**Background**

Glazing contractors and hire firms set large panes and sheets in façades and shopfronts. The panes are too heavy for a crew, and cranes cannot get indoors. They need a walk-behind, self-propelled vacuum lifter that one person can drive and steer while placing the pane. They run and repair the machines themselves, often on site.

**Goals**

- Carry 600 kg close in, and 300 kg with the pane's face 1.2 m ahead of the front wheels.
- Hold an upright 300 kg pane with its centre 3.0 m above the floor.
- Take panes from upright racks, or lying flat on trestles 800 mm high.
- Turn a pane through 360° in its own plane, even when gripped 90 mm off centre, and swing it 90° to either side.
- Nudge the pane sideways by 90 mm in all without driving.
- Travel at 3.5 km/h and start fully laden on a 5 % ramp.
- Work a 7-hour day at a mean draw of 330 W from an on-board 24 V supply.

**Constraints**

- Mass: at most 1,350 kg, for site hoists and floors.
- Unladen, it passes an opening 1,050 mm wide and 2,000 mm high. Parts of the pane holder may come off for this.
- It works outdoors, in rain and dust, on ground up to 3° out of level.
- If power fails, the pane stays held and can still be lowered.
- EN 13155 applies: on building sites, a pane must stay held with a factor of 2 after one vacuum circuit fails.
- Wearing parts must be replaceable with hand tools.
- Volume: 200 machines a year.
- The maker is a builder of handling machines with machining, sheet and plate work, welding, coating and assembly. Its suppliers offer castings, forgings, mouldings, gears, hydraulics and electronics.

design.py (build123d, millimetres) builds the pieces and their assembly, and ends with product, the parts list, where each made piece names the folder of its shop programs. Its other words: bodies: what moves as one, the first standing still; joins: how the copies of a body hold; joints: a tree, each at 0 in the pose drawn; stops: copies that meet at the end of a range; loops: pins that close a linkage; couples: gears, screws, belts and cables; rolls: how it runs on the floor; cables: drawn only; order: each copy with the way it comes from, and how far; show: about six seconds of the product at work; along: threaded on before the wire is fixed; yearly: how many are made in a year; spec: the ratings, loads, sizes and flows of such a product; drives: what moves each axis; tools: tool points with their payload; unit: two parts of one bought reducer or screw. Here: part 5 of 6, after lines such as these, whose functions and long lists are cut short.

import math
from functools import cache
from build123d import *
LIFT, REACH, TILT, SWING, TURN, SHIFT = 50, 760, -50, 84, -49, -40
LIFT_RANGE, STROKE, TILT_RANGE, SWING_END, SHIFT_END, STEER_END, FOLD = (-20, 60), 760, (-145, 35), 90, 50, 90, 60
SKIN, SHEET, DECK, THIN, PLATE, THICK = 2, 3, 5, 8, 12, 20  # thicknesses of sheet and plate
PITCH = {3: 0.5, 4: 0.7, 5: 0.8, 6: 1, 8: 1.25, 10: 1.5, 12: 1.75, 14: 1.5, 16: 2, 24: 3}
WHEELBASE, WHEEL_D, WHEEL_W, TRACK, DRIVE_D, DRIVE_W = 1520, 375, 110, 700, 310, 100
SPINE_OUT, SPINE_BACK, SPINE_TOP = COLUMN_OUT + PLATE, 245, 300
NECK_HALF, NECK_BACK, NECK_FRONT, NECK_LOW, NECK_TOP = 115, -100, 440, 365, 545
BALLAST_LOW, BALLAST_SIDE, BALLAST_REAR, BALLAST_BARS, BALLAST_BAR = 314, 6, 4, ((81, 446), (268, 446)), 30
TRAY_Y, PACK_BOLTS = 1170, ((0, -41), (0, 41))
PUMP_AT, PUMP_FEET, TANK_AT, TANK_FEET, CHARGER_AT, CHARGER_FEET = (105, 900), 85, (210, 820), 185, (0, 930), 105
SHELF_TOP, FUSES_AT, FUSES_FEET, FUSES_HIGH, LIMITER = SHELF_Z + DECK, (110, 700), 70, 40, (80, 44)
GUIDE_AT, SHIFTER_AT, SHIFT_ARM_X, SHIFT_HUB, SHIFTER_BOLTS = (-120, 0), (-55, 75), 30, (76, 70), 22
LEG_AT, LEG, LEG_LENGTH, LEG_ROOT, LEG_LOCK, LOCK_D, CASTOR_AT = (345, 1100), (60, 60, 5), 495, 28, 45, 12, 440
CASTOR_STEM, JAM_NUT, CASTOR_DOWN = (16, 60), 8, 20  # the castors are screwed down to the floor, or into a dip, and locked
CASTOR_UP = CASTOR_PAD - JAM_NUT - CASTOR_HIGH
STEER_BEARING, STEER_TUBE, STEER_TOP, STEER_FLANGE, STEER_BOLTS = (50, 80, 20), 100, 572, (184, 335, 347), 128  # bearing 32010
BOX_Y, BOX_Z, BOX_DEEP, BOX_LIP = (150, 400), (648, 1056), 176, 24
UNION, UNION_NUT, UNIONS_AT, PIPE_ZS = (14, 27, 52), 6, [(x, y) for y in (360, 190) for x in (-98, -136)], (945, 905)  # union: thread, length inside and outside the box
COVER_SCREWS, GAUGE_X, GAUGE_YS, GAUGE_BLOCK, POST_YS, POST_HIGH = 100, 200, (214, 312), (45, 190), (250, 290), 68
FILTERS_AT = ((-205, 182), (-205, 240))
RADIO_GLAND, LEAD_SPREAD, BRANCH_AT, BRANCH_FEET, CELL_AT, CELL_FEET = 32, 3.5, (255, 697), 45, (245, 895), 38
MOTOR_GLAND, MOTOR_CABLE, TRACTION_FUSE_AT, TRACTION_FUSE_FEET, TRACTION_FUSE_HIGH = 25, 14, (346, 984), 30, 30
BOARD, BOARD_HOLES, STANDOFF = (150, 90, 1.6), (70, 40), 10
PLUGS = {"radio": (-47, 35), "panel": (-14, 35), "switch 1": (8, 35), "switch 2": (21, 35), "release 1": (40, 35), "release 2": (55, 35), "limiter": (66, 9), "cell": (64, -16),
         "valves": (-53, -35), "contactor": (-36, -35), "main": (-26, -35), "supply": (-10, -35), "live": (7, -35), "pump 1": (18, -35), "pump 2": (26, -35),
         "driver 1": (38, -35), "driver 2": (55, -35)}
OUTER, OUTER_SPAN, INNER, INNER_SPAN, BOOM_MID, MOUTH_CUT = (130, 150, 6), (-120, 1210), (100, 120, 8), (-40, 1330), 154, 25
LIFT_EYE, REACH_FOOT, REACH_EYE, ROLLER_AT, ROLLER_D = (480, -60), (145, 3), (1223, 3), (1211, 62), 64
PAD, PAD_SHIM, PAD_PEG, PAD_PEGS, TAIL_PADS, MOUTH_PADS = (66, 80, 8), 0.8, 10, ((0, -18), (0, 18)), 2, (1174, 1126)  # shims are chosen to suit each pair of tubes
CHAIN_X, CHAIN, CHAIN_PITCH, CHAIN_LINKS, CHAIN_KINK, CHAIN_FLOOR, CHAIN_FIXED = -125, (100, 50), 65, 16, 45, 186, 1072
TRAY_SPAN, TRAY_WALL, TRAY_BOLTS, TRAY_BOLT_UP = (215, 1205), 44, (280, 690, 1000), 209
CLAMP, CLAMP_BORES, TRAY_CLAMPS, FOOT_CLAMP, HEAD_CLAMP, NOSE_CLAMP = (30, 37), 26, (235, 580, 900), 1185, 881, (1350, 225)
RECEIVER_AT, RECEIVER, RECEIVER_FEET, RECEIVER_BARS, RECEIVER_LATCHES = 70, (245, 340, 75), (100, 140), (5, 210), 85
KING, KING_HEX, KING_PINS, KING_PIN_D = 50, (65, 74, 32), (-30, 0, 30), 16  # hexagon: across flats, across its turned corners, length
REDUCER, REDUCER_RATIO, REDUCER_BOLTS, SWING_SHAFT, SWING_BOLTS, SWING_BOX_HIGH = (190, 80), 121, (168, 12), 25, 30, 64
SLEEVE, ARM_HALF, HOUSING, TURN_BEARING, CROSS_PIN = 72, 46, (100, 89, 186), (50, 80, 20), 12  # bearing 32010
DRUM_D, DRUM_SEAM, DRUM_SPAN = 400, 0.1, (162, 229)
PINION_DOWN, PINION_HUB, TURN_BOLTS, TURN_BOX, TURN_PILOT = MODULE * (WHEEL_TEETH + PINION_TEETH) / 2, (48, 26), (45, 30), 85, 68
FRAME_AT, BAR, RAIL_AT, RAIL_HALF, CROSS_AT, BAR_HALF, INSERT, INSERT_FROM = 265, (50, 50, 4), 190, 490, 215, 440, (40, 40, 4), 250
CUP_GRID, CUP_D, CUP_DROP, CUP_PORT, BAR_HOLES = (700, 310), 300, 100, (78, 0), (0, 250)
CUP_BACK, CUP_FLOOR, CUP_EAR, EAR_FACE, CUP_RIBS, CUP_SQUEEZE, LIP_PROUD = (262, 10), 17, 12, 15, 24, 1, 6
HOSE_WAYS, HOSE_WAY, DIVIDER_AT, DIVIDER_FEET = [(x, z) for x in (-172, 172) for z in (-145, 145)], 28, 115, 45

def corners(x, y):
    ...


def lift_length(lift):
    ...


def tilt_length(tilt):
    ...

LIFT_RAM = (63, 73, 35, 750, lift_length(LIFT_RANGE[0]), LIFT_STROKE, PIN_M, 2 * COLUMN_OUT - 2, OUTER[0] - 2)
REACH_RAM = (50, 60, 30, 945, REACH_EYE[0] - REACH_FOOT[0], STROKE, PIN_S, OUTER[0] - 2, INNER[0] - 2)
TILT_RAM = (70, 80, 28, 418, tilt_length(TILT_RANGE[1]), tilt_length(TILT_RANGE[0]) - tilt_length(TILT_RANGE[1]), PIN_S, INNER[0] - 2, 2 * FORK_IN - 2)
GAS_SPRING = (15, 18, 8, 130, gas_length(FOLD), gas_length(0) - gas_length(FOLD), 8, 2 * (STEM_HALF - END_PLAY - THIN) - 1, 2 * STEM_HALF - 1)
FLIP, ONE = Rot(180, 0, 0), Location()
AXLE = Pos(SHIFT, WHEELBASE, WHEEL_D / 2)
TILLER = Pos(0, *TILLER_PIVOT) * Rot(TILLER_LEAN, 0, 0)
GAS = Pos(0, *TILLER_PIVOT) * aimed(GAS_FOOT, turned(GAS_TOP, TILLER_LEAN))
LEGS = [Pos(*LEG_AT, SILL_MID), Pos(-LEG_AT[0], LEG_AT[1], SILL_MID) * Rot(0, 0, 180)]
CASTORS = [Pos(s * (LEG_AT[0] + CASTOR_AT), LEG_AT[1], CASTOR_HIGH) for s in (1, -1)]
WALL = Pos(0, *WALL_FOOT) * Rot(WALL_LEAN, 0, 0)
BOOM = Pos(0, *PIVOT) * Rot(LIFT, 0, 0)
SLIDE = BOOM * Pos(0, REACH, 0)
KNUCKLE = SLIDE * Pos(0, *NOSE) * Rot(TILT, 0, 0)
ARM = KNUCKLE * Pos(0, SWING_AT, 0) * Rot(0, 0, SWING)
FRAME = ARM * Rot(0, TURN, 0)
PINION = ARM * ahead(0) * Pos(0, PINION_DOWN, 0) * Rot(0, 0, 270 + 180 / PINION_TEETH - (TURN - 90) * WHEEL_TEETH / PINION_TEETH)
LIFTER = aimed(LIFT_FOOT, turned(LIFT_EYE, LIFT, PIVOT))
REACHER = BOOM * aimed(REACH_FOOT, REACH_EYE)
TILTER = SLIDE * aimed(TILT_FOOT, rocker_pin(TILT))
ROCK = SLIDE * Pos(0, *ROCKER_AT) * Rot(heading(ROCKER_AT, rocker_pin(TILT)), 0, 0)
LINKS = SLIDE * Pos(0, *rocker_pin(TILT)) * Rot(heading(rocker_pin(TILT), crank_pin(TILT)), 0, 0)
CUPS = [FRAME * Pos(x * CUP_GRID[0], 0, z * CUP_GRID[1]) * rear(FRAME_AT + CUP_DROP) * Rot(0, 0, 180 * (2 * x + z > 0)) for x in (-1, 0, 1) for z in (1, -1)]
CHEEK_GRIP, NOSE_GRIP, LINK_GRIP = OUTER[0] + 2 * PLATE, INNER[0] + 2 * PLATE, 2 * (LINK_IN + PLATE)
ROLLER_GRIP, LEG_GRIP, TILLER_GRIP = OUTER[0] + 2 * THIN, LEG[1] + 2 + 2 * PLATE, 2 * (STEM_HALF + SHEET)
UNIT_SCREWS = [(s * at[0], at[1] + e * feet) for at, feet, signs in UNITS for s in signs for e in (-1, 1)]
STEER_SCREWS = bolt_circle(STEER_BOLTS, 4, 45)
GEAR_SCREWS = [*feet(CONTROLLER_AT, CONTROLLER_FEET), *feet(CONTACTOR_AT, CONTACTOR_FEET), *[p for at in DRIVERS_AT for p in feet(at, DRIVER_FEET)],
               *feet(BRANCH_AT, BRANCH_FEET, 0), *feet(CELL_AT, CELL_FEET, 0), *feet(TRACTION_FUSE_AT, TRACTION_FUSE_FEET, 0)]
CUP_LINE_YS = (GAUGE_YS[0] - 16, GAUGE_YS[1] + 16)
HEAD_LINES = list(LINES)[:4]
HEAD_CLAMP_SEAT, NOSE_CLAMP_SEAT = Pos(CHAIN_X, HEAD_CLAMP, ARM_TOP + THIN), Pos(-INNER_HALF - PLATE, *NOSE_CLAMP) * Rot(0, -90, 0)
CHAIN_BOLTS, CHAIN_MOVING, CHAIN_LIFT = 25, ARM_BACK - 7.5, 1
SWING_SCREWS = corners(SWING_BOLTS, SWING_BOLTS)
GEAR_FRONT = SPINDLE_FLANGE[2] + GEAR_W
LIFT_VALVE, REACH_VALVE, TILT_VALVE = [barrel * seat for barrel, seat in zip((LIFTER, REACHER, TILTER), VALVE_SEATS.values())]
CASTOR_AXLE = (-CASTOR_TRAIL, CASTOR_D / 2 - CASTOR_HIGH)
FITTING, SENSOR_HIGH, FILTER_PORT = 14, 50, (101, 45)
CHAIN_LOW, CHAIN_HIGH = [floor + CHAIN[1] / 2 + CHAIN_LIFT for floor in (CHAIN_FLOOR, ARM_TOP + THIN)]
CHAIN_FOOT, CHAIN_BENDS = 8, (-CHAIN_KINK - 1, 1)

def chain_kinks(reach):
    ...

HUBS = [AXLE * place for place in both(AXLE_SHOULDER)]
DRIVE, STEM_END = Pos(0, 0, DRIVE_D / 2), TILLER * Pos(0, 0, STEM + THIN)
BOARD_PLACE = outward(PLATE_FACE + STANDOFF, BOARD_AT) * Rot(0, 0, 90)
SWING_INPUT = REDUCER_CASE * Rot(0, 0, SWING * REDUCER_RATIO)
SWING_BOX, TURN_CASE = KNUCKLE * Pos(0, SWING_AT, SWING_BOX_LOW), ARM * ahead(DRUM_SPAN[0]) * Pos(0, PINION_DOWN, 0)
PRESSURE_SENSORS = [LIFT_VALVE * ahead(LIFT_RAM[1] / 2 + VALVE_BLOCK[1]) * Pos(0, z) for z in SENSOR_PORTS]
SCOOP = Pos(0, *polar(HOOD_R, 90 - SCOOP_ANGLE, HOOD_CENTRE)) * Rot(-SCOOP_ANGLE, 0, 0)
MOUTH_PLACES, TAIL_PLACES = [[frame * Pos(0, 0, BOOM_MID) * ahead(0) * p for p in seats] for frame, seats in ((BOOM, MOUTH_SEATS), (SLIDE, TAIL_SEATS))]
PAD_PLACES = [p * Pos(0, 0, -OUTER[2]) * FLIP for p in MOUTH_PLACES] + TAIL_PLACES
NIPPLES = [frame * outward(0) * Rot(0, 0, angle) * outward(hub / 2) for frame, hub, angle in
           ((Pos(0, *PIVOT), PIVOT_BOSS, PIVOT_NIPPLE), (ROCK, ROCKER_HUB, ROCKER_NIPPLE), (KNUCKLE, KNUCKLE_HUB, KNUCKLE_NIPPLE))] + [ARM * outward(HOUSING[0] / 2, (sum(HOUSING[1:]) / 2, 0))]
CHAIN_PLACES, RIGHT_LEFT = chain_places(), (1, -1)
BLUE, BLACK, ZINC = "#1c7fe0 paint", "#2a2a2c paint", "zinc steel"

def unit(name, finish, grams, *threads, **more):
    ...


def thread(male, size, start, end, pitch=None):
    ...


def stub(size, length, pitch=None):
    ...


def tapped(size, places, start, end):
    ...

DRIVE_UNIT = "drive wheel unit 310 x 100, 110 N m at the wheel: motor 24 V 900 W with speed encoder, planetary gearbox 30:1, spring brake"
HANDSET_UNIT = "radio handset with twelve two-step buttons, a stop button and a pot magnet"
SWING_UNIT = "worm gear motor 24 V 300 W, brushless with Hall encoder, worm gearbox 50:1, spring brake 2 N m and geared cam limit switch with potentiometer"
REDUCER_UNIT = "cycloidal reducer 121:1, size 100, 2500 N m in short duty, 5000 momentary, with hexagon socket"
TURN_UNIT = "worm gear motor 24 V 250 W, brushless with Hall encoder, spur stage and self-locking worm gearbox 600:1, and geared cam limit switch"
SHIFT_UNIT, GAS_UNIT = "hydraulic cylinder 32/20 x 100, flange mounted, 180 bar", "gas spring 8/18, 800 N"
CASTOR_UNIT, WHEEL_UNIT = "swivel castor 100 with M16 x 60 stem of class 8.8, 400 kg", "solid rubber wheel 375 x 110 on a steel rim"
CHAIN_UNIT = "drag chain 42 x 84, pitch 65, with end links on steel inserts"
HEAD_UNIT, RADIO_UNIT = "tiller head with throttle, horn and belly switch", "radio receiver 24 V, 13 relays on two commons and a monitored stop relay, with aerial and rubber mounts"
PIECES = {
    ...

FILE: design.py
    "Load limiter": unit("load moment limiter 24 V for small cranes, with two-axis lean sensor and nine monitored relays", "black plastic", 700),
    "Pressure sensor": unit("pressure sensor 250 bar, 4 to 20 mA, damped, M14 x 1.5", "steel", 70, stub(14, 8)),
    "Boom sensor": unit("draw-wire length sensor 1000 mm with inclinometer, CAN, flange mounted", "black plastic", 350),
    "Inclinometer": unit("inclination sensor 360 degrees, 4 to 20 mA, IP67", "black plastic", 60),
    **{f"{name} switch": unit("inductive switch M8 x 1, 24 V, with its nut", "steel", 20, stub(8, THIN - 0.5, 1)) for name in ("Tiller", "Outrigger")},
    "Shift cylinder barrel": unit(SHIFT_UNIT, BLACK, 1500, *tapped(8, corners(SHIFTER_BOLTS, SHIFTER_BOLTS), 0, 18)),
    "Shift cylinder rod": unit(SHIFT_UNIT, "chrome", 600, thread(True, 16, (0, 0, 0), (0, 0, 36))),
    "Gas spring tube": unit(GAS_UNIT, BLACK, 120),
    "Gas spring rod": unit(GAS_UNIT, "chrome", 60),
    "Front tyre": unit(WHEEL_UNIT, "black rubber", 11000),
    "Front rim": unit(WHEEL_UNIT, ZINC, 1800),
    "Drive motor": unit(DRIVE_UNIT, BLACK, 22000, *tapped(10, STEER_SCREWS, STEER_FLANGE[1] - DRIVE_D / 2, STEER_FLANGE[1] - DRIVE_D / 2 - 17)),
    "Drive brake": unit(DRIVE_UNIT, "aluminium", 2000),
    "Drive hub": unit(DRIVE_UNIT, BLACK, 3500),
    "Drive tyre": unit(DRIVE_UNIT, "black rubber", 5000),
    "Castor stem": unit(CASTOR_UNIT, ZINC, 260, thread(True, CASTOR_STEM[0], (0, 0, 0), (0, 0, CASTOR_STEM[1]))),
    "Castor fork": unit(CASTOR_UNIT, ZINC, 500),
    "Castor wheel": unit(CASTOR_UNIT, "#5a5654 plastic", 600),
    "Tiller head grip": unit(HEAD_UNIT, "black plastic", 900),
    "Tiller head cover": unit(HEAD_UNIT, "#d9dade plastic", 500),
    "Belly button": unit(HEAD_UNIT, "#e0493a plastic", 100),
    "Battery": unit("sealed lead-acid battery 12 V 120 Ah, with terminal covers", "#3a3d42 plastic", 35000),
    "Power pack": unit("hydraulic power pack 24 V 2000 W, 5 l tank, relief valve, contactor and 150 A fuse", "#55585c paint", 21000, *tapped(10, PACK_BOLTS, 0, 22)),
    "Vacuum pump": unit("diaphragm vacuum pump 24 V 60 W with check valve and its own vacuum switch", "aluminium", 2200),
    "Vacuum reservoir": unit("vacuum reservoir 3 l", "#8a8d92 paint", 2400),
    "Charger": unit("battery charger 230 V to 24 V 18 A, with mains fuse", "aluminium", 2200),
    "Fuse box": unit("covered fuse box: 200 A, 30 A, twice 7.5 A and 5 A", "black plastic", 300),
    "Master switch": unit("two-pole battery master switch 250 A, lockable, IP67, flange mounted, with covered M10 studs", "#c02020 plastic", 380),
    "Traction fuse": unit("covered holder with a bolt-in fuse 100 A", "black plastic", 60),
    "Branch fuse block": unit("covered blade fuse block: 20 A and twice 30 A", "black plastic", 70),
    "Alarm cell": unit("covered holder with a 9 V lithium block, not rechargeable", "black plastic", 55),
    "Traction controller": unit("traction motor controller 24 V, 50 A lasting and 130 A for 10 s, with brake output", "aluminium", 800),
    "Main contactor": unit("main contactor 24 V 200 A", "black plastic", 650),
    "Head motor driver": unit("brushless motor driver 24 V 30 A with current limit, ramp, brake output and limit switch inputs", "aluminium", 200),
    "Valve bank": unit("manifold with four 4/3 solenoid cartridge valves 24 V 30 W with flow regulators and push-pull override knobs, a 2/2 one for full speed, and a hand pump with lever",
                       "#6d7075 paint", 14500),
    "Display": unit("battery and vacuum display 24 V, snap-in", "#8d9094 plastic", 110),
    "Emergency stop button": unit("emergency stop button 22 mm, two break contacts", "#d0202a plastic", 60, stub(22, 12, 1.5)),
    "Release button": unit("push button 22 mm, two make contacts", "#d0202a plastic", 35, stub(22, 12, 1.5)),
    "Key switch": unit("key switch 22 mm, two positions, two changeover contacts", "chrome", 50, stub(22, 12, 1.5)),
    "Vacuum alarm": unit("buzzer with lamp 6 to 28 V, 22 mm", "#c9cacc plastic", 30, stub(22, 12, 1.5)),
    **{f"{name} gland": unit(f"cable gland M22 x 1.5 {seal}", "black plastic", 15, stub(22, 12, 1.5))
       for name, seal in (("Cable", "for 7 to 10 mm"), ("Lead", "with an insert for four leads of 4 mm"))},
    "Motor cable gland": unit("cable gland M25 x 1.5 for 11 to 17 mm", "black plastic", 20, stub(MOTOR_GLAND, 12, 1.5)),
    "Motor gland nut": unit("ring nut M25 x 1.5", "black plastic", 4, thread(False, MOTOR_GLAND, (0, 0, 0), (0, 0, 6), 1.5)),
    "Bulkhead union": unit("straight bulkhead union ISO 8434-1 8L, M14 x 1.5, 315 bar", ZINC, 85, stub(*UNION[:2])),
    "Union lock nut": unit("lock nut M14 x 1.5 for a bulkhead union", ZINC, 8, thread(False, UNION[0], (0, 0, 0), (0, 0, UNION_NUT))),
    "Radio cable gland": unit("cable gland M32 x 1.5 for 18 to 25 mm", "black plastic", 30, stub(RADIO_GLAND, 12, 1.5)),
    "Radio gland nut": unit("ring nut M32 x 1.5", "black plastic", 5, thread(False, RADIO_GLAND, (0, 0, 0), (0, 0, 6), 1.5)),
    "Radio handset": unit(HANDSET_UNIT, "black plastic", 320),
    "Handset magnet": unit(HANDSET_UNIT, "steel", 30, material="neodymium magnet"),
    "Charging inlet": unit("charging inlet 22 mm with cap, two poles and earth, IP67, potted, with moulded-on leads", "black plastic", 30, stub(22, 12, 1.5)),
    "Panel nut": unit("ring nut M22 x 1.5", "black plastic", 3, thread(False, 22, (0, 0, 0), (0, 0, 6), 1.5)),
    "Vacuum gauge": unit("vacuum gauge 70, M14 x 1.5", "#e8e8e6 paint", 180, stub(14, 8)),
    "Vacuum switch": unit("vacuum switch with changeover contact, set to 0.6 bar, M14 x 1.5", "#c9cacc plastic", 70, stub(14, 8)),
    "Release valve": unit("bistable 3/2 vacuum valve with two solenoids 24 V 5 W and vent silencer, M14 x 1.5", "black plastic", 190, stub(14, 8)),
    "Line fitting": unit("push-in fitting for 8 mm tube, M14 x 1.5", "brass", 25, stub(14, 8)),
    "Vacuum filter": unit("vacuum filter with water trap", "aluminium", 250, thread(False, 6, (0, 0, 0), (0, 0, 12))),
    "Vacuum divider": unit("four-way push-in manifold for 8 mm tube", "aluminium", 90),
    "Cup valve": unit("ball valve with push-in fitting, M14 x 1.5", "brass", 70, stub(14, 8)),
    "Receiver case": unit(RADIO_UNIT, "black plastic", 1900, *tapped(6, corners(*RECEIVER_FEET), 0, 12)),
    "Receiver lid": unit(RADIO_UNIT, "#f7ab2e plastic", 500),
    "Receiver lamp": unit(RADIO_UNIT, "#d0202a plastic", 20),
    "Receiver latch": unit(RADIO_UNIT, "steel", 15),
    "Chain link": unit(CHAIN_UNIT, "#2e2e30 plastic", 75, material="PA6"),

    **{f"Chain {name} end": unit(CHAIN_UNIT, "#2e2e30 plastic", 85, *tapped(6, [(s * CHAIN_BOLTS, CHAIN_PITCH / 2) for s in RIGHT_LEFT], face, face - math.copysign(CHAIN_FOOT, face)), material="PA6")
       for name, face in (("fixed", CHAIN[1] / 2 + CHAIN_LIFT), ("moving", -CHAIN[1] / 2 - CHAIN_LIFT))},
    "Swing reducer case": unit(REDUCER_UNIT, BLUE, 10500, *tapped(8, SWING_SCREWS, REDUCER[1], REDUCER[1] - 20)),
    "Swing reducer output": unit(REDUCER_UNIT, "steel", 1500),
    "Swing reducer input": unit(REDUCER_UNIT, "steel", 350),
    "Swing gearbox": unit(SWING_UNIT, "#9db3a0 paint", 3200),
    "Swing motor": unit(SWING_UNIT, BLACK, 1300),
    "Swing brake": unit(SWING_UNIT, BLACK, 350),
    "Swing limit switch": unit(SWING_UNIT, "#9db3a0 paint", 120),
    "Rotation limit switch": unit(TURN_UNIT, "black plastic", 120),
    "Swing output": unit(SWING_UNIT, "steel", 350),
    "Rotation gearbox": unit(TURN_UNIT, "aluminium", 4000),
    "Rotation motor": unit(TURN_UNIT, BLACK, 3200),
    "Rotation output": unit(TURN_UNIT, "steel", 900),
    "Steel sheet": unit("steel sheet 2800 x 1500 x 5", "#c4bcae paint", 165000, prop=True),
}


# ---------------------------------------------------------------- order of assembly
RIGHT, LEFT, FRONT, BACK, UP, DOWN = (1, 0, 0), (-1, 0, 0), (0, 1, 0), (0, -1, 0), (0, 0, 1), (0, 0, -1)


def point(frame, *at):
    return [round(v, 3) for v in (frame * Pos(*at)).position]


def way(frame, direction):
    return [round(v, 5) for v in (frame * Pos(*direction)).position - frame.position]


def c(name, *numbers):
    """Copies of a piece by their numbers."""
    return [f"{name}-{k}" for k in numbers or (1,)]


def every(name, count, first=1, step=1):
    return c(name, *range(first, count + 1, step))


def put(names, direction=None, travel=80, frame=ONE):
    names = c(names) if isinstance(names, str) and names[0] != "@" else [names] if isinstance(names, str) else names
    return {"put": names, **({"from": way(frame, direction), "travel": travel} if direction else {})}


def route(names, *moves, frame=ONE):
    return {"put": names, "path": [way(frame, move) for move in moves]}


def either_side(name, count=2, travel=80, frame=ONE, first=1):
    return [put(every(name, count, first, 2), RIGHT, travel, frame), put(every(name, count, first + 1, 2), LEFT, travel, frame)]


def fit_pin(name, cap_copy, screw, grip, frame=ONE, head=LEFT, shim=None):
    other = [-v for v in head]
    return [put([name], head, grip + 30, frame), *[put([piece], other, 20, frame) for piece in (shim, cap_copy) if piece], put(c("Pin screw", screw), other, 30, frame)]


def rings(name, number):
    return c(f"{name} inner ring", number) + c(f"{name} outer ring", number)


def group(name, *steps):
    return {"group": name, "steps": list(steps)}


def members(steps):
    return [name for step in steps for name in (members(step["steps"]) if "group" in step else step["put"]) if name[0] != "@"]


def trim(names):
    return {"put": names, "in_place": "wound"}


def box_end_steps(name, k, direction, *more):
    """A box's top or floor gets its nuts before it is welded in."""
    return [group(name.lower(), put([name]), put(c("Cover nut", k, k + 4), LEFT if k % 2 else RIGHT, 30), *more), put(f"@{name.lower()}", direction)]


def ram_group(name, k, frame, *more):
    return group(f"{name.lower()} cylinder", put(c(f"{name} cylinder barrel") + c(f"{name} cylinder rod") + c(f"{name} holding valve")), put(every("Valve screw", 4 * k, 4 * k - 3), FRONT, 60, frame), *more)


def outrigger(k):
    return group(f"outrigger {k}", put(c("Outrigger tube", k)), put(c("Outrigger sleeve", k), UP), put(c("Outrigger cap", k), RIGHT, 30, LEGS[k - 1]), put(c("Castor pad", k), DOWN),
                 group(f"castor {k}", put(c("Castor stem", k) + c("Castor fork", k) + c("Castor wheel", k)), put(c("Castor nut", k), UP)), put(f"@castor {k}", DOWN))


def ballast(name, k, eye, direction, travel=80):
    """A plate gets its eye first: it is lifted by it, and in the stack the rings stand too close to be turned."""
    return [group(f"{name.lower()} {k}", put(c(name, k)), put(c("Lifting eye", eye), UP, 30)), put(f"@{name.lower()} {k}", direction, travel)]


def hub(k):
    frame = HUBS[k - 1]
    return group(f"hub {k}", put(c("Wheel hub", k)), put(rings("Hub bearing", 2 * k - 1), DOWN, 40, frame), put(c("Hub spacer", k), UP, 100, frame), put(rings("Hub bearing", 2 * k), UP, 40, frame))


def end_arm(k):
    inward, sleeves = (LEFT, c("Cup sleeve", 5, 6)) if k == 1 else (RIGHT, c("Cup sleeve", 1, 2))
    return group(f"end arm {k}", put(c("End bar", k)), put(sleeves, inward, 70, FRAME), put(c("Rail insert", 2 * k - 1, 2 * k), inward, 60, FRAME),
                 put(c("Bar cap", 2 * k + 1), UP, 30, FRAME), put(c("Bar cap", 2 * k + 2), DOWN, 30, FRAME))


def hose_clamps(name, numbers, screws, direction, frame):
    return [put(c(name, *numbers), direction, 50, frame), put(c("Hose clamp screw", *screws), direction, 60, frame)]


def mouth_pad(k, out):
    return [group(f"mouth pad {k}", put(c("Wear pad", k)), put(c("Pad shim", k), DOWN, 20, PAD_PLACES[k - 1])), route([f"@mouth pad {k}"], (0, 180, 0), out, frame=BOOM)]


def tail_pad(k):
    """Its screws are turned in from inside the inner tube."""
    frame = TAIL_PLACES[k - 1]
    return [route(c("Tail pad screw", 2 * k - 1, 2 * k), way(frame, (0, 0, -20)), way(SLIDE, (0, -100, 0))),
            *[put(names, UP, 30, frame) for names in (c("Pad shim", k + 3), c("Wear pad", k + 3))]]


def cup(k):
    frame = CUPS[k - 1]
    return [group(f"cup {k}", put(c("Cup back", k)), put(c("Cup seal", k), DOWN, 50, frame), put(c("Cup valve", k), UP, 130, frame)),
            put(f"@cup {k}", DOWN, 150, frame), put(c("Cup bolt", k), LEFT, 110, frame), put(c("Cup nut", k), RIGHT, 30, frame)]


CHASSIS = [
    put("Column side"), put(c("Column back") + c("Column front"), LEFT, 120), put(c("Column side", 2), LEFT), put("Pivot boss", RIGHT, 150), *either_side("Spine"), put("Pin keeper", LEFT, 20),
    put("Neck floor", BACK, 400), put("Neck deck", BACK, 400), put("Steering tube", UP, 260), put("Neck back", BACK), *either_side("Neck side"),
    put(every("Rear sill", 2), DOWN, 150), *either_side("Side sill"), put("Bulkhead", FRONT), put("Floor", DOWN), put(every("Battery chock", 4), UP, 200), put("Pack tray", UP, 320),
    put("Rear wall", UP, 900), put("Slot cover", FRONT), *either_side("Side panel"), put(c("Weld nut", 1, 3), LEFT, 20), put(c("Weld nut", 2, 4), RIGHT, 20),
    put(every("Shelf ledge", 2), UP, 350),
    put("Right nose side", RIGHT, 120), put("Left nose side", LEFT, 120), *either_side("Axle boss"), put("Nose front", FRONT),
    put(c("Outrigger lug", 1, 2), RIGHT), put(c("Outrigger lug", 3, 4), LEFT), *either_side("Outrigger stop", travel=100),
    *either_side("Large bush", travel=40), *either_side("Large shim", travel=20),
    *either_side("Axle bush"), *either_side("Outrigger buffer", travel=40), put("Grease nipple", UP, 20, NIPPLES[0]), trim(every("Wall edge trim", 2)),
    put(every("Ballast hanger", 2), BACK, 40), put(every("Outrigger switch", 2), FRONT, 20), *either_side("Sill grommet", travel=20), put(c("Sill grommet", 3), LEFT, 20), put(c("Sill grommet", 4), RIGHT, 20),
    put("Master switch", BACK, 70, WALL), put(every("Master switch screw", 4), BACK, 20, WALL), *either_side("Hood pad", 4, 20)]
SHIFT_ARM = group("shift arm", put("Shift hub"), put("Shift arm", LEFT), put("Small bush", RIGHT, 40))
STEERED = group("steered wheel", put("Steering spindle"), put("Steering flange", DOWN), put("Steering peg", UP, 60),
                put(c("Drive motor") + c("Drive brake") + c("Drive hub") + c("Drive tyre"), DOWN), put(every("Drive unit screw", 4), UP, 50))
CRANK_GROUP = group("crank", put("Crank hub"), *either_side("Crank side"), put("Crank top", UP), put(every("Tiller lug", 2), UP), route(c("Tiller switch"), (-10, 0, 0), (0, 80, 0)))
STEM_GROUP = group("stem", put("Stem side"), put(c("Stem front") + c("Stem back"), LEFT), put(c("Stem side", 2), LEFT), put("Stem top", UP, 40, TILLER), trim(c("Stem edge trim")),
                   put(c("Tiller head grip") + c("Tiller head cover") + c("Belly button"), UP, 60, TILLER), put(every("Tiller head screw", 4), UP, 140, TILLER))
CONTROL_GROUP = group("control box", put("Control box"), *box_end_steps("Box floor-1", 1, DOWN), *box_end_steps("Control box top-1", 3, UP, put(c("Weld nut", 5, 6), DOWN, 30)),
                      trim(c("Floor edge trim")), put(every("Motor cable gland", 2) + c("Lead gland"), UP), route(every("Motor gland nut", 2) + c("Panel nut", 9), (0, 0, -40), (200, 0, 0)))
CONTROL_GEAR = group("control gear", put("Control plate"), put(c("Traction controller") + c("Main contactor") + every("Head motor driver", 2) + c("Branch fuse block") + c("Alarm cell") + c("Traction fuse"), RIGHT),
                     put(every("Control gear screw", len(GEAR_SCREWS)), RIGHT), put(every("Standoff", 4), RIGHT), put("Valve driver board", RIGHT), put(every("Board screw", 4), RIGHT))
GAUGE_GROUP = group("gauges", put("Gauge block"), put("Gauge post", DOWN), put(c("Gauge post screw", 3, 4), DOWN, 40), put(every("Vacuum gauge", 2), UP), put("Vacuum switch", BACK),
                    put(c("Vacuum switch", 2), FRONT), put(every("Line fitting", 2), DOWN, 30))
VALVE_GROUP = group("valve box", put("Valve box"), *box_end_steps("Box floor-2", 2, DOWN), *box_end_steps("Valve box top-1", 4, UP),
                    trim(c("Floor edge trim", 2)), put(every("Vacuum filter", 2), UP), route(every("Filter screw", 2), (0, 0, -45), (-150, 0, 0)))
OUTER_BOOM = group("outer boom", put("Outer tube"), *either_side("Boom cheek"), *either_side("Lift lug"), put("Collar", UP, 220, BOOM), *either_side("Roller ear"),
                   put(every("Pin keeper", 5, 2), LEFT, 20), put(every("Receiver bar", 2), UP, 40, BOOM), put("Receiver plate", UP, 40, BOOM),
                   put(c("Receiver case") + c("Receiver lid") + c("Receiver lamp") + every("Receiver latch", 2), UP, 40, BOOM), put(every("Receiver screw", 4), DOWN, 25, BOOM))
INNER_BOOM = group("inner boom", put("Inner tube"), put("Boom diaphragm", FRONT, 120, SLIDE), put("Wire anchor", BACK, 40, SLIDE), *either_side("Nose plate"),
                   put("Chain bracket", UP, 40, SLIDE), put(every("Pin keeper", 9, 6), LEFT, 20), *[step for k in range(1, 5) for step in tail_pad(k)])
ROLLER_GROUP = group("roller", put("Roller"), *either_side("Small bush", 3, 40, first=2), *either_side("Small shim", travel=20))
BOOM_GROUP = group("boom", OUTER_BOOM, put("@outer boom"), INNER_BOOM, put("@inner boom", FRONT, 700, BOOM),
                   *[step for k, out in enumerate(((150, 0, 0), (-150, 0, 0), (0, 0, 250)), 1) for step in mouth_pad(k, out)],
                   put(c("Pad screw", 1, 2), RIGHT, 40), put(c("Pad screw", 3, 4), LEFT, 40), put(every("Top pad screw", 2), UP, 30, BOOM),
                   ROLLER_GROUP, put("@roller", DOWN, 100, BOOM), *fit_pin("Roller pin-1", "Small pin cap-2", 6, ROLLER_GRIP),
                   ram_group("Telescope", 2, REACH_VALVE), put("@telescope cylinder", DOWN, 200, BOOM), *fit_pin("Cheek pin-1", "Small pin cap-1", 5, CHEEK_GRIP, shim="Small cap shim-1"),
                   *fit_pin("Inner boom pin-1", "Small pin cap-3", 7, NOSE_GRIP, shim="Small cap shim-2"), put("Boom end", BACK, 40, BOOM), put(every("Boom end screw", 4), BACK, 30, BOOM), put("Boom sensor", BACK, 80, BOOM), put(every("Boom sensor screw", 4), BACK, 20, BOOM))
ROCKER_GROUP = group("rocker", put("Rocker hub"), *either_side("Rocker plate"), *either_side("Small bush", 7, 50, first=4), *either_side("Small shim", 4, 20, first=3),
                     put(c("Grease nipple", 2), UP, 30, NIPPLES[1]))
LEFT_LINK = group("left link", put(c("Curved link", 2)), put(c("Pin keeper", 10, 11), LEFT, 20))
KNUCKLE_GROUP = group("knuckle", put("Knuckle hub"), *either_side("Knuckle side"), put("Knuckle web", FRONT, 60, KNUCKLE), put("Upper knuckle plate", FRONT, 80, KNUCKLE),
                      put("Lower knuckle plate", FRONT, 80, KNUCKLE), *either_side("Large bush", 4, 40, first=3), *either_side("Small bush", 9, 50, first=8),
                      *either_side("Large shim", 4, 20, first=3), put("King bush", UP, 40, KNUCKLE), put(c("King bush", 2), DOWN, 40, KNUCKLE), put(c("Grease nipple", 3), UP, 80, NIPPLES[2]),
                      put("Inclinometer", RIGHT, 40), put(every("Inclinometer screw", 2), RIGHT, 30))
ARM_GROUP = group("swing arm", put("Spindle housing"), put("Drum back", FRONT, 60, ARM), put("Swing arm plate", BACK, 220, ARM), put(c("Swing arm plate", 2), BACK, 220, ARM),
                  put("Swing sleeve", UP, 140, ARM), put("Drum rim", FRONT, 40, ARM), put(c("Grease nipple", 4), UP, 40, NIPPLES[3]))
TURN_DRIVE = group("rotation drive", put(c("Rotation gearbox") + c("Rotation motor") + c("Rotation output") + c("Rotation limit switch")),
                   put("Pinion key", RIGHT, 30, PINION), put("Pinion", FRONT, 80, ARM), put("Pinion set screw", RIGHT, 30, PINION))
FRAME_GROUP = group("cup frame", put("Hub plate"), put(every("Frame rail", 2), FRONT, 80, FRAME), put(every("Cross tube", 2), FRONT, 80, FRAME), put(every("Middle bar", 2), FRONT, 80, FRAME),
                    put("Bar cap", UP, 30, FRAME), put(c("Bar cap", 2), DOWN, 30, FRAME), put(c("Cup sleeve", 3, 4), RIGHT, 70, FRAME),
                    put(c("Rail clamp nut", 1, 3), DOWN, 30, FRAME), put(c("Rail clamp nut", 2, 4), UP, 30, FRAME), put(every("Hose grommet", 4), BACK, 30, FRAME),
                    put(every("Vacuum divider", 2), FRONT, 80, FRAME), put(every("Divider screw", 4), FRONT, 80, FRAME))
HOOD_GROUP = group("hood", put("Hood top"), put("Right shoulder", RIGHT), put("Left shoulder", LEFT), *either_side("Hood lip"), *either_side("Hood skirt", travel=120), put(every("Hood step", 2), FRONT, 350),
                   put(every("Hood stop", 2), DOWN, 60), put("Scoop floor", DOWN, 60, SCOOP), put(every("Scoop side", 2), DOWN, 60, SCOOP))
COVERS = [step for k, out, inward in ((1, RIGHT, LEFT), (2, LEFT, RIGHT))
          for step in (group(f"cover {k}", put(c("Box cover", k)), put(c("Cover gasket", k), inward, 20)), put(f"@cover {k}", out))]

ORDER = [
    *CHASSIS,
    put(c("Shift cylinder barrel") + c("Shift cylinder rod"), UP, 320), put(every("Shift cylinder screw", 4), LEFT, 40),
    SHIFT_ARM, route(["@shift arm"], (100, 0, 0), (0, 0, 400)), put("Shift rod nut", RIGHT, 50), put("Axle", RIGHT, 750), put("Axle cross pin", DOWN, 120),
    put("Guide bar", RIGHT, 520), *either_side("Small pin cap", 12, 20, first=11), *either_side("Pin screw", 16, 30, first=15),
    hub(1), put("@hub 1", RIGHT, 140), hub(2), put("@hub 2", LEFT, 140), *either_side("Axle washer"), *either_side("Axle nut"),
    put(c("Front tyre", 1) + c("Front rim", 1), RIGHT, 160), put(c("Front tyre", 2) + c("Front rim", 2), LEFT, 160), put(every("Wheel screw", 5), RIGHT), put(every("Wheel screw", 10, 6), LEFT),
    put(rings("Steering bearing", 1), DOWN, 60), put("Steering seal", DOWN, 30), put(rings("Steering bearing", 2), UP, 60), STEERED, put("@steered wheel", DOWN, 560), put("Steering nut", UP, 100), put("Steering cap", UP, 140),
    put("Steering key", RIGHT, 40), CRANK_GROUP, put("@crank", UP, 120), put(c("Clamp washer", 5), UP, 100), put(c("Clamp screw", 5), UP, 120),
    put(c("Gas spring tube") + c("Gas spring rod"), UP, 80, GAS), put("Gas spring dowel", RIGHT, 90), STEM_GROUP, put("@stem", UP, 350, TILLER),
    *fit_pin("Tiller pin-1", "Small pin cap-10", 14, TILLER_GRIP), put("Gas spring bolt", RIGHT, 100), put("Gas spring nut", LEFT, 30),
    *[step for k in (1, 2) for step in (outrigger(k), put(f"@outrigger {k}", RIGHT, 150, LEGS[k - 1]), *fit_pin(f"Outrigger pin-{k}", f"Small pin cap-{7 + k}", 11 + k, LEG_GRIP, head=UP))],
    put(every("Lock pin", 2), UP, 120), put(every("Ballast bar", 2), RIGHT, 500),
    *[step for k, side in enumerate(BALLAST_SIDE * (RIGHT, LEFT), 1) for step in ballast("Side ballast", k, k, side, 160)], *either_side("Clamp washer", 4, 20), *either_side("Clamp screw", 4, 50),
    *[step for k in range(1, BALLAST_REAR + 1) for step in ballast("Rear ballast", k, 2 * BALLAST_SIDE + k, BACK)], put(every("Rear ballast screw", 2), BACK, 120),
    ram_group("Lift", 1, LIFT_VALVE, put(every("Pressure sensor", 2), UP, 30, PRESSURE_SENSORS[0])), put("@lift cylinder", FRONT, 900, ONE * Rot(40, 0, 0)), *fit_pin("Lift foot pin-1", "Large pin cap-4", 4, 2 * SPINE_OUT, shim="Large cap shim-2"),
    put("Power pack", UP, 400), put(every("Power pack screw", 2), DOWN, 140), *either_side("Spine pad", travel=30), put(every("Battery", 2), UP, 620),
    *[step for k in (1, 2) for step in (group(f"strap {k}", put(c("Battery strap", k)), put(c("Battery pad", k), DOWN, 260)), put(f"@strap {k}", UP, 620))], put(every("Strap screw", 4), UP, 620),
    put("Shelf", UP, 400), put(every("Shelf screw", 4), UP, 350), put(every("Vacuum pump", 2) + every("Vacuum reservoir", 2) + c("Charger") + c("Fuse box") + c("Load limiter"), UP, 350),
    put(every("Unit screw", len(UNIT_SCREWS)), UP, 350),
    CONTROL_GROUP, put("@control box", RIGHT, 260), CONTROL_GEAR, put("@control gear", RIGHT, 260), VALVE_GROUP, put("@valve box", LEFT, 260), put("Valve plate", LEFT, 260),
    *either_side("Box screw", 8, 220), put("Earth lug", LEFT, 220), put("Earth screw", LEFT, 220), put("Valve bank", LEFT, 260), put(every("Valve bank screw", 4), LEFT, 220),
    put(every("Bulkhead union", 4), UP, 40), put(every("Union lock nut", 4), DOWN, 35),
    put("Display", BACK), put(c("Emergency stop button") + every("Release button", 2) + every("Key switch", 2) + c("Vacuum alarm") + c("Cable gland") + c("Radio cable gland"), BACK),
    route(every("Panel nut", 7) + c("Radio gland nut"), (0, 38, 0), (200, 0, 0)), put("Charging inlet", BACK), route(c("Panel nut", 8), (0, 30, 0), (-80, 0, 0)),
    GAUGE_GROUP, put("@gauges", UP), put(c("Gauge post screw", 1, 2), UP, 140), put(every("Release valve", 2), LEFT, 25), *COVERS, put(every("Cover screw", 4), RIGHT, 30), put(every("Cover thumb screw", 4), LEFT, 30),
    BOOM_GROUP, put("@boom", UP, 300, BOOM), *fit_pin("Pivot pin-1", "Large pin cap-1", 1, CHEEK_GRIP), *fit_pin("Lift eye pin-1", "Large pin cap-3", 3, CHEEK_GRIP, shim="Large cap shim-1"),
    ROCKER_GROUP, put("@rocker", UP, 300, SLIDE), *fit_pin("Inner boom pin-2", "Small pin cap-4", 8, NOSE_GRIP),
    ram_group("Tilt", 3, TILT_VALVE), route(["@tilt cylinder"], (0, 15, 0), (0, 0, 200), frame=SLIDE), *fit_pin("Inner boom pin-3", "Small pin cap-5", 9, NOSE_GRIP, shim="Small cap shim-3"),
    KNUCKLE_GROUP, put("@knuckle", FRONT, 250, SLIDE), *fit_pin("Nose pin-1", "Large pin cap-2", 2, NOSE_GRIP), put("Curved link", UP, 120, LINKS), LEFT_LINK, put("@left link", UP, 120, LINKS),
    *fit_pin("Link pin-1", "Small pin cap-6", 10, LINK_GRIP), *fit_pin("Link pin-2", "Small pin cap-7", 11, LINK_GRIP),
    ARM_GROUP, put("@swing arm", FRONT, 200, ARM), put("King pin", UP, 320, ARM), put(every("King cross pin", len(KING_PINS)), RIGHT, 90, ARM),
    put(c("Swing reducer case") + c("Swing reducer output") + c("Swing reducer input"), UP, 60, ARM), put(every("Swing reducer screw", REDUCER_BOLTS[1]), UP, 100, ARM),
    put("Swing key", RIGHT, 30, SWING_INPUT), put(c("Swing gearbox") + c("Swing motor") + c("Swing brake") + c("Swing limit switch") + c("Swing output"), UP, 120, ARM),
    put(every("Swing gearbox screw", 4), UP, 160, ARM), TURN_DRIVE, put("@rotation drive", BACK, 100, ARM), put(every("Rotation gearbox screw", 4), BACK, 110, ARM),
    route(rings("Spindle bearing", 1), (0, -36, 0), (150, 0, 0), frame=ARM), put(rings("Spindle bearing", 2), FRONT, 90, ARM),
    route(c("Spindle seal"), (0, -20, 0), (150, 0, 0), frame=ARM), put(c("Spindle seal", 2), FRONT, 70, ARM), put("Rotation spindle", FRONT, 180, ARM),
    route(c("Seal sleeve"), (0, -30, 0), (150, 0, 0), frame=ARM), route(c("Spindle nut"), (0, -20, 0), (150, 0, 0), frame=ARM), put("Gear wheel", FRONT, 70, ARM),
    FRAME_GROUP, put("@cup frame", FRONT, 60, ARM), put(every("Frame screw", 6), FRONT, 110, ARM), put("Frame lid", FRONT, 30, ARM), put(every("Lid screw", 6), FRONT, 30, ARM),
    end_arm(1), put("@end arm 1", RIGHT, 280, FRAME), end_arm(2), put("@end arm 2", LEFT, 280, FRAME),
    put(c("Rail clamp screw", 1, 3), DOWN, 40, FRAME), put(c("Rail clamp screw", 2, 4), UP, 40, FRAME),
    put(c("Rail bolt", 1, 3), UP, 80, FRAME), put(c("Rail bolt", 2, 4), DOWN, 80, FRAME), put(c("Rail nut", 1, 3), DOWN, 30, FRAME), put(c("Rail nut", 2, 4), UP, 30, FRAME),
    *[step for k in range(1, 7) for step in cup(k)],
    put("Chain tray", LEFT, 60), put(every("Tray screw", 3), LEFT, 30), *[{"put": [link], "in_place": "threaded"} for link in c("Chain fixed end") + every("Chain link", CHAIN_LINKS) + c("Chain moving end")],
    put(every("Chain foot screw", 2), DOWN, 30, BOOM), put(every("Chain head screw", 2), DOWN, 30, BOOM),
    *hose_clamps("Hose clamp", (1, 2), range(1, 5), UP, BOOM), *hose_clamps("Hose clamp", (3,), (5, 6), DOWN, BOOM), *hose_clamps("Tray clamp", (1, 2), range(7, 11), DOWN, BOOM),
    *hose_clamps("Nose clamp", (1,), (11, 12), LEFT, ONE), put(c("Radio handset") + c("Handset magnet"), FRONT, 40),
    HOOD_GROUP, route(["@hood"], (0, 0, 200), (0, 900, 0)), *either_side("Hood screw", 4, 30), put("Steel sheet", FRONT, 100, ARM)]

# ---------------------------------------------------------------- bodies and joins
BODIES = {
    "chassis": members(CHASSIS),
    "axle": [*members([SHIFT_ARM]), *c("Axle"), *c("Axle cross pin"), *c("Shift cylinder rod"), *c("Shift rod nut"), *every("Hub bearing inner ring", 4), *every("Hub spacer", 2),
             *every("Axle washer", 2), *every("Axle nut", 2)],
    **{f"{hand} wheel": c("Wheel hub", k) + c("Hub bearing outer ring", 2 * k - 1, 2 * k) + c("Front tyre", k) + c("Front rim", k) + every("Wheel screw", 5 * k, 5 * k - 4)
       for k, hand in ((1, "right"), (2, "left"))},
    "steering": [*[n for n in members([STEERED, CRANK_GROUP]) if n not in ("Drive hub-1", "Drive tyre-1")], *every("Steering bearing inner ring", 2), *c("Steering nut"), *c("Steering cap"),
                 *c("Steering key"), *c("Clamp washer", 5), *c("Clamp screw", 5), *c("Gas spring dowel")],
    "drive wheel": c("Drive hub") + c("Drive tyre"),
    "tiller": [*members([STEM_GROUP]), *c("Tiller pin"), *c("Small pin cap", 10), *c("Pin screw", 14), *c("Gas spring bolt"), *c("Gas spring nut")],
    "gas tube": c("Gas spring tube"),
    "gas rod": c("Gas spring rod"),
    **{f"{hand} {name}": [f"{piece}-{k}" for piece in pieces.split(", ")] for k, hand in ((1, "right"), (2, "left")) for name, pieces in
       (("outrigger", "Outrigger tube, Outrigger sleeve, Outrigger cap, Castor pad"), ("castor stem", "Castor stem"), ("castor nut", "Castor nut"), ("castor", "Castor fork"),
        ("castor wheel", "Castor wheel"), ("lock", "Lock pin"))},
    "boom": [*members([OUTER_BOOM]), *c("Pivot pin"), *c("Lift eye pin"), *c("Cheek pin"), *c("Roller pin"), *c("Large pin cap", 1, 3), *c("Small pin cap", 1, 2), *c("Pin screw", 1, 3, 5, 6),
             *every("Wear pad", 3), *every("Pad shim", 3), *every("Pad screw", 4), *every("Top pad screw", 2), *c("Chain tray"), *every("Tray screw", 3), *c("Chain fixed end"),
             *every("Chain foot screw", 2), *c("Hose clamp", 2, 3), *every("Tray clamp", 2), *every("Hose clamp screw", 10, 3), *c("Large cap shim"), *c("Small cap shim"),
             *c("Boom end"), *every("Boom end screw", 4), *c("Boom sensor"), *every("Boom sensor screw", 4)],
    "roller": members([ROLLER_GROUP]),
    "inner boom": [*members([INNER_BOOM]), *every("Inner boom pin", 3), *c("Nose pin"), *c("Large pin cap", 2), *c("Small pin cap", 3, 4, 5), *c("Pin screw", 2, 7, 8, 9), *every("Chain head screw", 2),
                   *c("Chain moving end"), *c("Hose clamp"), *c("Nose clamp"), *c("Hose clamp screw", 1, 2, 11, 12), *c("Small cap shim", 2, 3)],
    **{f"chain {k}": c("Chain link", k) for k in range(1, CHAIN_LINKS + 1)},
    **{f"{name.lower()} barrel": c(f"{name} cylinder barrel") + c(f"{name} holding valve") + every("Valve screw", 4 * k, 4 * k - 3) + every("Pressure sensor", 2) * (k == 1)
       for k, name in enumerate(("Lift", "Telescope", "Tilt"), 1)},
    **{f"{name.lower()} rod": c(f"{name} cylinder rod") for name in ("Lift", "Telescope", "Tilt")},
    "rocker": members([ROCKER_GROUP]),
    "links": [*c("Curved link"), *members([LEFT_LINK]), *every("Link pin", 2), *c("Small pin cap", 6, 7), *c("Pin screw", 10, 11)],
    "knuckle": [*members([KNUCKLE_GROUP]), *c("Swing reducer case"), *every("Swing reducer screw", REDUCER_BOLTS[1]), *c("Swing gearbox"), *c("Swing motor"), *c("Swing brake"),
                *c("Swing limit switch"), *every("Swing gearbox screw", 4)],
    "swing input": c("Swing reducer input") + c("Swing key") + c("Swing output"),
    "swing arm": [*members([ARM_GROUP]), *c("King pin"), *every("King cross pin", len(KING_PINS)), *c("Swing reducer output"), *every("Spindle bearing outer ring", 2), *c("Rotation gearbox"),
                  *c("Rotation motor"), *c("Rotation limit switch"), *every("Rotation gearbox screw", 4), *every("Spindle seal", 2)],
    "pinion": c("Rotation output") + c("Pinion key") + c("Pinion") + c("Pinion set screw"),
    "cup frame": [*members([FRAME_GROUP, end_arm(1), end_arm(2), *[step for k in range(1, 7) for step in cup(k)]]), *c("Rotation spindle"), *c("Spindle nut"), *c("Gear wheel"),
                  *every("Spindle bearing inner ring", 2), *every("Frame screw", 6), *c("Frame lid"), *every("Lid screw", 6), *every("Rail bolt", 4), *every("Rail nut", 4),
                  *every("Rail clamp screw", 4), *c("Seal sleeve"), *c("Steel sheet")],
}


def joined(kind, firsts, *seconds):
    """Each of the first with each of the others."""
    listed = lambda names: c(names) if isinstance(names, str) else names
    return [[a, b, kind] for a in listed(firsts) for names in seconds for b in listed(names)]


def paired(kind, firsts, seconds):
    return [[a, b, kind] for a, b in zip(firsts, seconds)]


def two(name):
    return every(name, 2)


# Welds are MAG; TIG on the hood, the boxes and the tiller; the nuts are projection welded. The pins that are pressed are grooved pins.
JOINS = [
    *joined("weld", two("Column side"), "Column back", "Column front", "Pivot boss", "Neck deck", "Neck floor", "Rear wall"),
    *joined("weld", c("Neck deck") + c("Neck floor"), "Steering tube", "Neck back", two("Neck side")), *joined("weld", "Neck back", two("Neck side")),
    *paired("weld", two("Spine"), two("Column side")), *paired("weld", two("Spine"), two("Rear sill")), *paired("weld", two("Side sill"), two("Rear sill")),
    *joined("weld", two("Spine") + two("Side sill"), "Bulkhead", "Floor", "Pack tray"), *joined("weld", "Rear wall", two("Rear sill"), two("Side panel"), "Slot cover"),
    *paired("weld", two("Side panel"), two("Side sill")), *paired("weld", two("Side panel"), two("Shelf ledge")), *joined("weld", "Bulkhead", two("Side panel")),
    *joined("weld", c("Right nose side") + c("Left nose side"), "Bulkhead", "Nose front"), *paired("weld", c("Right nose side") + c("Left nose side"), two("Axle boss")),
    *paired("weld", every("Outrigger lug", 4), c("Side sill", 1, 1, 2, 2)), *paired("weld", every("Outrigger lug", 4), c("Outrigger stop", 1, 1, 2, 2)),
    *paired("weld", 2 * two("Outrigger tube"), two("Outrigger cap") + two("Castor pad")), *paired("weld", two("Outrigger tube"), two("Outrigger sleeve")), *joined("weld", "Shift arm", "Shift hub"),
    *joined("weld", "Floor", every("Battery chock", 4)), *joined("weld", "Steering flange", "Steering spindle", "Steering peg"),
    *paired("weld", every("Weld nut", 6), 2 * two("Side panel") + c("Control box top", 1, 1)), *paired("weld", every("Cover nut", 8), 2 * (two("Box floor") + c("Control box top") + c("Valve box top"))),
    *paired("weld", every("Cup sleeve", 6), c("End bar", 2, 2) + two("Middle bar") + c("End bar", 1, 1)), *paired("weld", every("Rail clamp nut", 4), 2 * two("Frame rail")),
    *paired("weld", every("Pin keeper", 11), c("Spine", 2) + c("Boom cheek", 2, 2) + c("Lift lug", 2) + c("Roller ear", 2) + c("Nose plate", 2, 2, 2, 2) + c("Curved link", 2, 2)),
    *joined("weld", two("Crank side"), "Crank hub", "Crank top"), *joined("weld", "Crank top", two("Tiller lug")), *joined("weld", two("Stem side"), "Stem front", "Stem back", "Stem top"),
    *joined("weld", "Control box", "Box floor", "Control box top"), *joined("weld", "Valve box", c("Box floor", 2), "Valve box top"),
    *joined("weld", "Hood top", "Right shoulder", "Left shoulder", two("Hood skirt"), two("Hood stop")), *paired("weld", c("Right shoulder") + c("Left shoulder"), two("Hood lip")),
    *paired("weld", two("Hood step"), two("Hood skirt")), *paired("weld", two("Hood step"), two("Hood lip")),
    *joined("weld", "Hood top", "Scoop floor", two("Scoop side")), *joined("weld", "Scoop floor", two("Scoop side")),
    *joined("weld", "Outer tube", two("Boom cheek"), two("Lift lug"), "Collar", two("Receiver bar")), *joined("weld", "Receiver plate", two("Receiver bar")),
    *joined("weld", two("Roller ear"), "Outer tube", "Collar"),
    *joined("weld", two("Nose plate"), "Inner tube", "Chain bracket"), *joined("weld", "Inner tube", "Boom diaphragm", "Wire anchor"), *joined("weld", "Rocker hub", two("Rocker plate")),
    *joined("weld", two("Knuckle side") + c("Knuckle web"), "Upper knuckle plate", "Lower knuckle plate"), *joined("weld", two("Knuckle side"), "Knuckle hub", "Knuckle web"),
    *joined("weld", two("Swing arm plate"), "Swing sleeve", "Spindle housing", "Drum back"), *joined("weld", "Drum back", "Spindle housing", "Drum rim"),
    *joined("weld", two("Frame rail"), two("Cross tube"), "Hub plate"), *joined("weld", "Hub plate", two("Cross tube")), *paired("weld", two("Frame rail"), two("Middle bar")),
    *paired("weld", every("Rail insert", 4), c("End bar", 1, 1, 2, 2)), *paired("weld", every("Bar cap", 6), two("Middle bar") + c("End bar", 1, 1, 2, 2)),
    *paired("press", every("Large bush", 4) + two("King bush"), c("Pivot boss", 1, 1) + c("Knuckle hub", 1, 1) + c("Lower knuckle plate") + c("Upper knuckle plate")),
    *paired("press", every("Small bush", 9), c("Shift arm") + c("Roller", 1, 1) + c("Rocker hub", 1, 1) + two("Rocker plate") + two("Knuckle side")),
    *paired("press", two("Axle bush"), two("Axle boss")), *paired("press", every("Hub bearing outer ring", 4), c("Wheel hub", 1, 1, 2, 2)),
    *joined("press", "Steering tube", two("Steering bearing outer ring"), "Steering seal"), *joined("press", "Spindle housing", two("Spindle bearing outer ring"), two("Spindle seal")),
    *joined("press", "Axle cross pin", "Axle", "Shift hub"), *joined("press", every("King cross pin", len(KING_PINS)), "King pin", "Swing sleeve"),
    *joined("glue", "Handset magnet", "Radio handset"), *joined("magnet", "Handset magnet", "Valve box"),
    *paired("glue", two("Cover gasket"), two("Box cover")), *paired("glue", every("Hood pad", 4), 2 * two("Side panel")), *joined("press", "Neck back", two("Ballast hanger")),
    *joined("snap", "Display", "Control box"), *paired("snap", every("Cup seal", 6), every("Cup back", 6)),
    *paired("glue", two("Battery pad") + two("Spine pad"), two("Battery strap") + two("Spine")),
]


# ---------------------------------------------------------------- joints
def hinge(name, on, moves, frame, axis=RIGHT, span=None, at=(0, 0, 0), **more):
    return {"name": name, "type": "hinge", "on": on, "moves": moves, "at": point(frame, *at), "axis": way(frame, axis), **({"range": list(span)} if span else {}), **more}


def slide(name, on, moves, frame, axis, span=None, at=(0, 0, 0), **more):
    return {**hinge(name, on, moves, frame, axis, span, at, **more), "type": "slide"}


def castor_screw(name, on, moves, frame, travel, **more):
    """On a castor's stem; the travel is upward."""
    pitch = PITCH[CASTOR_STEM[0]]
    return {**hinge(name, on, moves, frame, UP, [360 * v / pitch for v in travel], (0, 0, CASTOR_UP), **more), "type": "screw", "pitch": pitch}


def less(span, pose):
    return [v - pose for v in span]


def loop(a, b, frame, at):
    return {"between": [a, b], "at": point(frame, 0, *at), "axis": list(RIGHT)}


JOINTS = [
    slide("side shift", "chassis", "axle", AXLE, RIGHT, less((-SHIFT_END, SHIFT_END), SHIFT)),
    hinge("right wheel", "axle", "right wheel", AXLE, at=(TRACK / 2, 0, 0)),
    hinge("left wheel", "axle", "left wheel", AXLE, at=(-TRACK / 2, 0, 0)),
    hinge("steer", "chassis", "steering", ONE, UP, (-STEER_END, STEER_END), (0, 0, (NECK_LOW + STEER_TOP) / 2)),
    hinge("travel", "steering", "drive wheel", DRIVE),
    # The gas spring keeps no setting: it lifts the tiller back to its upper stop
    hinge("tiller", "steering", "tiller", TILLER, span=(0, FOLD), holds_by=["Gas spring tube-1", "Gas spring rod-1"]),
    hinge("gas tube", "steering", "gas tube", GAS),
    slide("gas rod", "gas tube", "gas rod", GAS, UP, (-GAS_SPRING[5], 0), (0, 0, GAS_SPRING[3])),
    *[joint for k, hand, axis in ((0, "right", DOWN), (1, "left", UP)) for joint in (
        slide(f"{hand} lock", "chassis", f"{hand} lock", LEGS[k], UP, (0, LEG_GRIP + 20), (LEG_LOCK, 0, 0), loose=True),
        hinge(f"{hand} outrigger", "chassis", f"{hand} outrigger", LEGS[k], axis, (0, 90)),
        castor_screw(f"{hand} castor nut", f"{hand} castor stem", f"{hand} castor nut", CASTORS[k], (-CASTOR_UP, 0)),
        castor_screw(f"{hand} castor height", f"{hand} outrigger", f"{hand} castor stem", CASTORS[k], (-CASTOR_DOWN, CASTOR_UP),
                     after={f"{hand} castor nut": -360 * CASTOR_UP / PITCH[CASTOR_STEM[0]]}, holds_by=[f"Castor nut-{k + 1}", f"Castor pad-{k + 1}"]),
        hinge(f"{hand} castor", f"{hand} castor stem", f"{hand} castor", CASTORS[k], UP, at=(0, 0, -12)),
        hinge(f"{hand} castor wheel", f"{hand} castor", f"{hand} castor wheel", CASTORS[k], at=(0, *CASTOR_AXLE)))],
    hinge("lift", "chassis", "boom", BOOM, span=less(LIFT_RANGE, LIFT)),
    hinge("lift barrel", "chassis", "lift barrel", LIFTER),
    slide("lift rod", "lift barrel", "lift rod", LIFTER, UP, less(map(lift_length, LIFT_RANGE), lift_length(LIFT)), (0, 0, LIFT_RAM[3])),
    slide("telescope", "boom", "inner boom", BOOM, FRONT, less((0, STROKE), REACH), (0, MOUTH_PADS[0], BOOM_MID)),
    hinge("roller", "boom", "roller", BOOM, at=(0, *ROLLER_AT)),
    hinge("telescope barrel", "boom", "telescope barrel", REACHER),
    slide("telescope rod", "telescope barrel", "telescope rod", REACHER, UP, less((0, STROKE), REACH), (0, 0, REACH_RAM[3])),
    # The first link of the drag chain could bend like the others, but never leaves the tray; its range is its play
    hinge("chain 1", "boom", "chain 1", CHAIN_PLACES[1], span=(-0.4, 0.4)),
    *[hinge(f"chain {k}", f"chain {k - 1}", f"chain {k}", CHAIN_PLACES[k], span=less(CHAIN_BENDS, kink), limp=True) for k, kink in enumerate(chain_kinks(REACH)[1:], 2)],
    # Below -110 the tilt folds the head under the boom; the limiter allows that only with the head swung fully aside, and holds the swing there meanwhile.
    hinge("tilt", "inner boom", "knuckle", KNUCKLE, span=less(TILT_RANGE, TILT)),
    hinge("rocker", "inner boom", "rocker", ROCK),
    hinge("links", "rocker", "links", LINKS),
    hinge("tilt barrel", "inner boom", "tilt barrel", TILTER),
    slide("tilt rod", "tilt barrel", "tilt rod", TILTER, UP, less(map(tilt_length, TILT_RANGE[::-1]), tilt_length(TILT)), (0, 0, TILT_RAM[3])),
    # The king bushes carry the head, and the reducer only turns it. Cam switches end the swing and the rotation; 5 degrees past them the swing arm meets the knuckle's web.
    hinge("swing", "knuckle", "swing arm", ARM, UP, less((-SWING_END, SWING_END), SWING)),
    hinge("swing input", "knuckle", "swing input", SWING_BOX, UP),
    hinge("rotation", "swing arm", "cup frame", ARM, FRONT, less((-180, 180), TURN), (0, (HOUSING[1] + HOUSING[2]) / 2, 0)),
    hinge("pinion", "swing arm", "pinion", ARM, FRONT, at=(0, DRUM_SPAN[0] - TURN_BOX / 2, -PINION_DOWN)),
]


# ---------------------------------------------------------------- cables, hoses and tubes
RED_WIRE, BLACK_WIRE, EARTH_WIRE, HOSE, PIPE, AIR = "#c02020 rubber", "black rubber", "#9ab820 rubber", "#1e1e20 rubber", ZINC, ("#e8452c plastic", "#2850b8 plastic")


def on(body, frame, *points):
    return [(body, (frame * Pos(*p)).position) for p in points]


def fixed(*points):
    return on("chassis", ONE, *points)

def cable(diameter, finish, *runs, bend=7):
    """Laid through the corners of its way, each rounded to `bend` diameters if there is room."""
    bodies, points = zip(*[corner for run in runs for corner in run])
    legs = [b - a for a, b in zip(points, points[1:])]
    ways = [leg.normalized() for leg in legs]
    half = [0, *[math.tan(math.radians(a.get_angle(b)) / 2) + 1e-6 for a, b in zip(ways, ways[1:])], 0]
    through = [(bodies[0], points[0], ways[0])]
    for k, (before, after) in enumerate(zip(ways, ways[1:]), 1):
        radius = min(bend * diameter, legs[k - 1].length / (half[k - 1] + half[k]), legs[k].length / (half[k] + half[k + 1]))
        middle = [(points[k] + (after - before).normalized() * radius * (math.hypot(1, half[k]) - 1), (before + after).normalized())] if half[k] > 0.5 else []
        for at, toward in [(points[k] - before * radius * half[k], before), *middle, (points[k] + after * radius * half[k], after)]:
            if min((at - through[-1][1]).length, (at - points[-1]).length) > 2:
                through.append((bodies[k], at, toward))
    through.append((bodies[-1], points[-1], ways[-1]))
    return {"d": diameter, "finish": finish, "through": [[body, [round(v, 2) for v in at], [round(v, 4) for v in toward]] for body, at, toward in through]}


def plug(name, high):
    """Down onto a plug of the board."""
    return on("chassis", BOARD_PLACE, (*PLUGS[name], high), (*PLUGS[name], BOARD[2]))


def duct(x, y, z):
    """From under the hood through the rear wall, and up through the floor of a box."""
    return fixed((x, 550, z), (x, y, z), (x, y, BOX_Z[0] + 25))


def along_boom(lane):
    """Round the boom's pivot, through the clamps under the tray, and through the drag chain."""
    x, under, turn, dip = CHAIN_X + lane, CHAIN_FLOOR - SHEET - CLAMP_BORES, TRAY_SPAN[1] + 60, CHAIN_LOW - 110
    links = [corner for k, place in enumerate(CHAIN_PLACES[1:-1], 1) for corner in on(f"chain {k}", place, (lane, 0, 0))]
    return [*on("boom", BOOM, (x, -60, 110), (x, 130, under), (x, turn - 280, under), (x, turn - 150, dip), (x, turn, dip), (x, turn, CHAIN_LOW), (x, CHAIN_FIXED + CHAIN_PITCH + 20, CHAIN_LOW)),
            *links, *on("inner boom", SLIDE, (x, CHAIN_MOVING, CHAIN_HIGH), (x, HEAD_CLAMP + 50, CHAIN_HIGH))]


def past_nose(lane):
    return on("inner boom", SLIDE * NOSE_CLAMP_SEAT, (lane, -100, CLAMP_BORES), (lane, 100, CLAMP_BORES))


def cup_tubes(frame, finish):
    """One circuit: from its divider to the two outer cups of one row and the middle cup of the other."""
    (x, z), inside, behind, valve = HOSE_WAYS[-1], FRAME_AT + 4, FRAME_AT - 72, FRAME_AT + CUP_DROP - CUP_FLOOR - 48
    far, high = CUP_GRID[0] - CUP_PORT[0], CUP_GRID[1]
    ways = [[(DIVIDER_AT + 13, inside - 8, 20), (x, inside, 20), (x, inside, z), (x, behind, z), (330, behind, 60), (500, behind, 130), (far, behind, high), (far, valve, high)],
            [(DIVIDER_AT + 13, inside - 8, -20), (x, inside, -20), (x - 4, inside, -z - 3), (x - 4, behind, -z - 3), (190, behind, -300), (CUP_PORT[0], behind, -high), (CUP_PORT[0], valve, -high)],
            [(DIVIDER_AT, inside - 8, 34), (DIVIDER_AT, inside, 100), (-x - 4, inside, z - 5), (-x - 4, behind, z - 5), (-330, behind, 235), (-500, behind, 225), (-far, behind, high), (-far, valve, high)]]
    return [cable(8, finish, on("cup frame", frame, *points), bend=12) for points in ways]


def vacuum_circuit(k):
    s, y, (fx, fy), lane, level = RIGHT_LEFT[k], GAUGE_YS[k], FILTERS_AT[k], HEAD_LINES[k], BOX_Z[1] + POST_HIGH + GAUGE_BLOCK[0] / 2
    pump_top, tank_level, inlet, frame, z = SHELF_TOP + 105, SHELF_TOP + 64, BOX_Z[1] + FILTER_PORT[0], FRAME * Rot(0, 180 * k, 0), 5 * s
    return [cable(8, AIR[k], fixed((s * PUMP_AT[0], PUMP_AT[1] - 40, pump_top), (s * PUMP_AT[0], PUMP_AT[1] - 40, 560), (s * TANK_AT[0], 860, 560), (s * TANK_AT[0], 860, tank_level + 55))),
            cable(8, AIR[k], fixed((s * TANK_AT[0], TANK_AT[1] - 170, tank_level), (s * TANK_AT[0], 600 - 10 * k, tank_level), (104 + 12 * k, 600 - 10 * k, 560 - 20 * k), (104 + 12 * k, 550, 624), (104 + 12 * k, 412, 624),
                                (116 + 12 * k, 412, BOX_Z[1]), (116 + 12 * k, 412, 1088), (130 + 8 * k, y, 1088), (130 + 8 * k, y, level - 16))),
            cable(8, HOSE, fixed((GAUGE_X, CUP_LINE_YS[k], BOX_Z[1] + POST_HIGH - FITTING), (GAUGE_X, CUP_LINE_YS[k], 1070), (GAUGE_X + 20 * k, 75 - 12 * k, 1070), (120, 75 - 12 * k, 1085),
                                (fx + 40 * k, 75 - 12 * k, 1085 - 12 * k), *([(fx + 40, fy + 95, 1073), (fx, fy + 95, inlet)] if k else [(fx, 100, inlet)]), (fx, fy - s * FILTER_PORT[1], inlet))),
            cable(8, AIR[k], fixed((fx, fy, BOX_Z[1] + 168), (fx, fy, 1275), (fx + 15, 90, 1275)), along_boom(lane),
                  on("inner boom", SLIDE, (-130 + 6 * k, 1130, 280 + 12 * k)), past_nose(lane), on("inner boom", SLIDE, (-102 + 10 * k, 1600, 260)),
                  on("swing arm", ARM, (-120, 128 - 10 * k, 200), (-120, 118 - 10 * k, z), (-50, 47, z), (0, 47, z), (0, 100, z)),
                  on("cup frame", frame, (5, GEAR_FRONT, 0), (5, FRAME_AT + 4, 0), (DIVIDER_AT - 13, FRAME_AT - 4, 0)), bend=14),
            *cup_tubes(frame, AIR[k])]
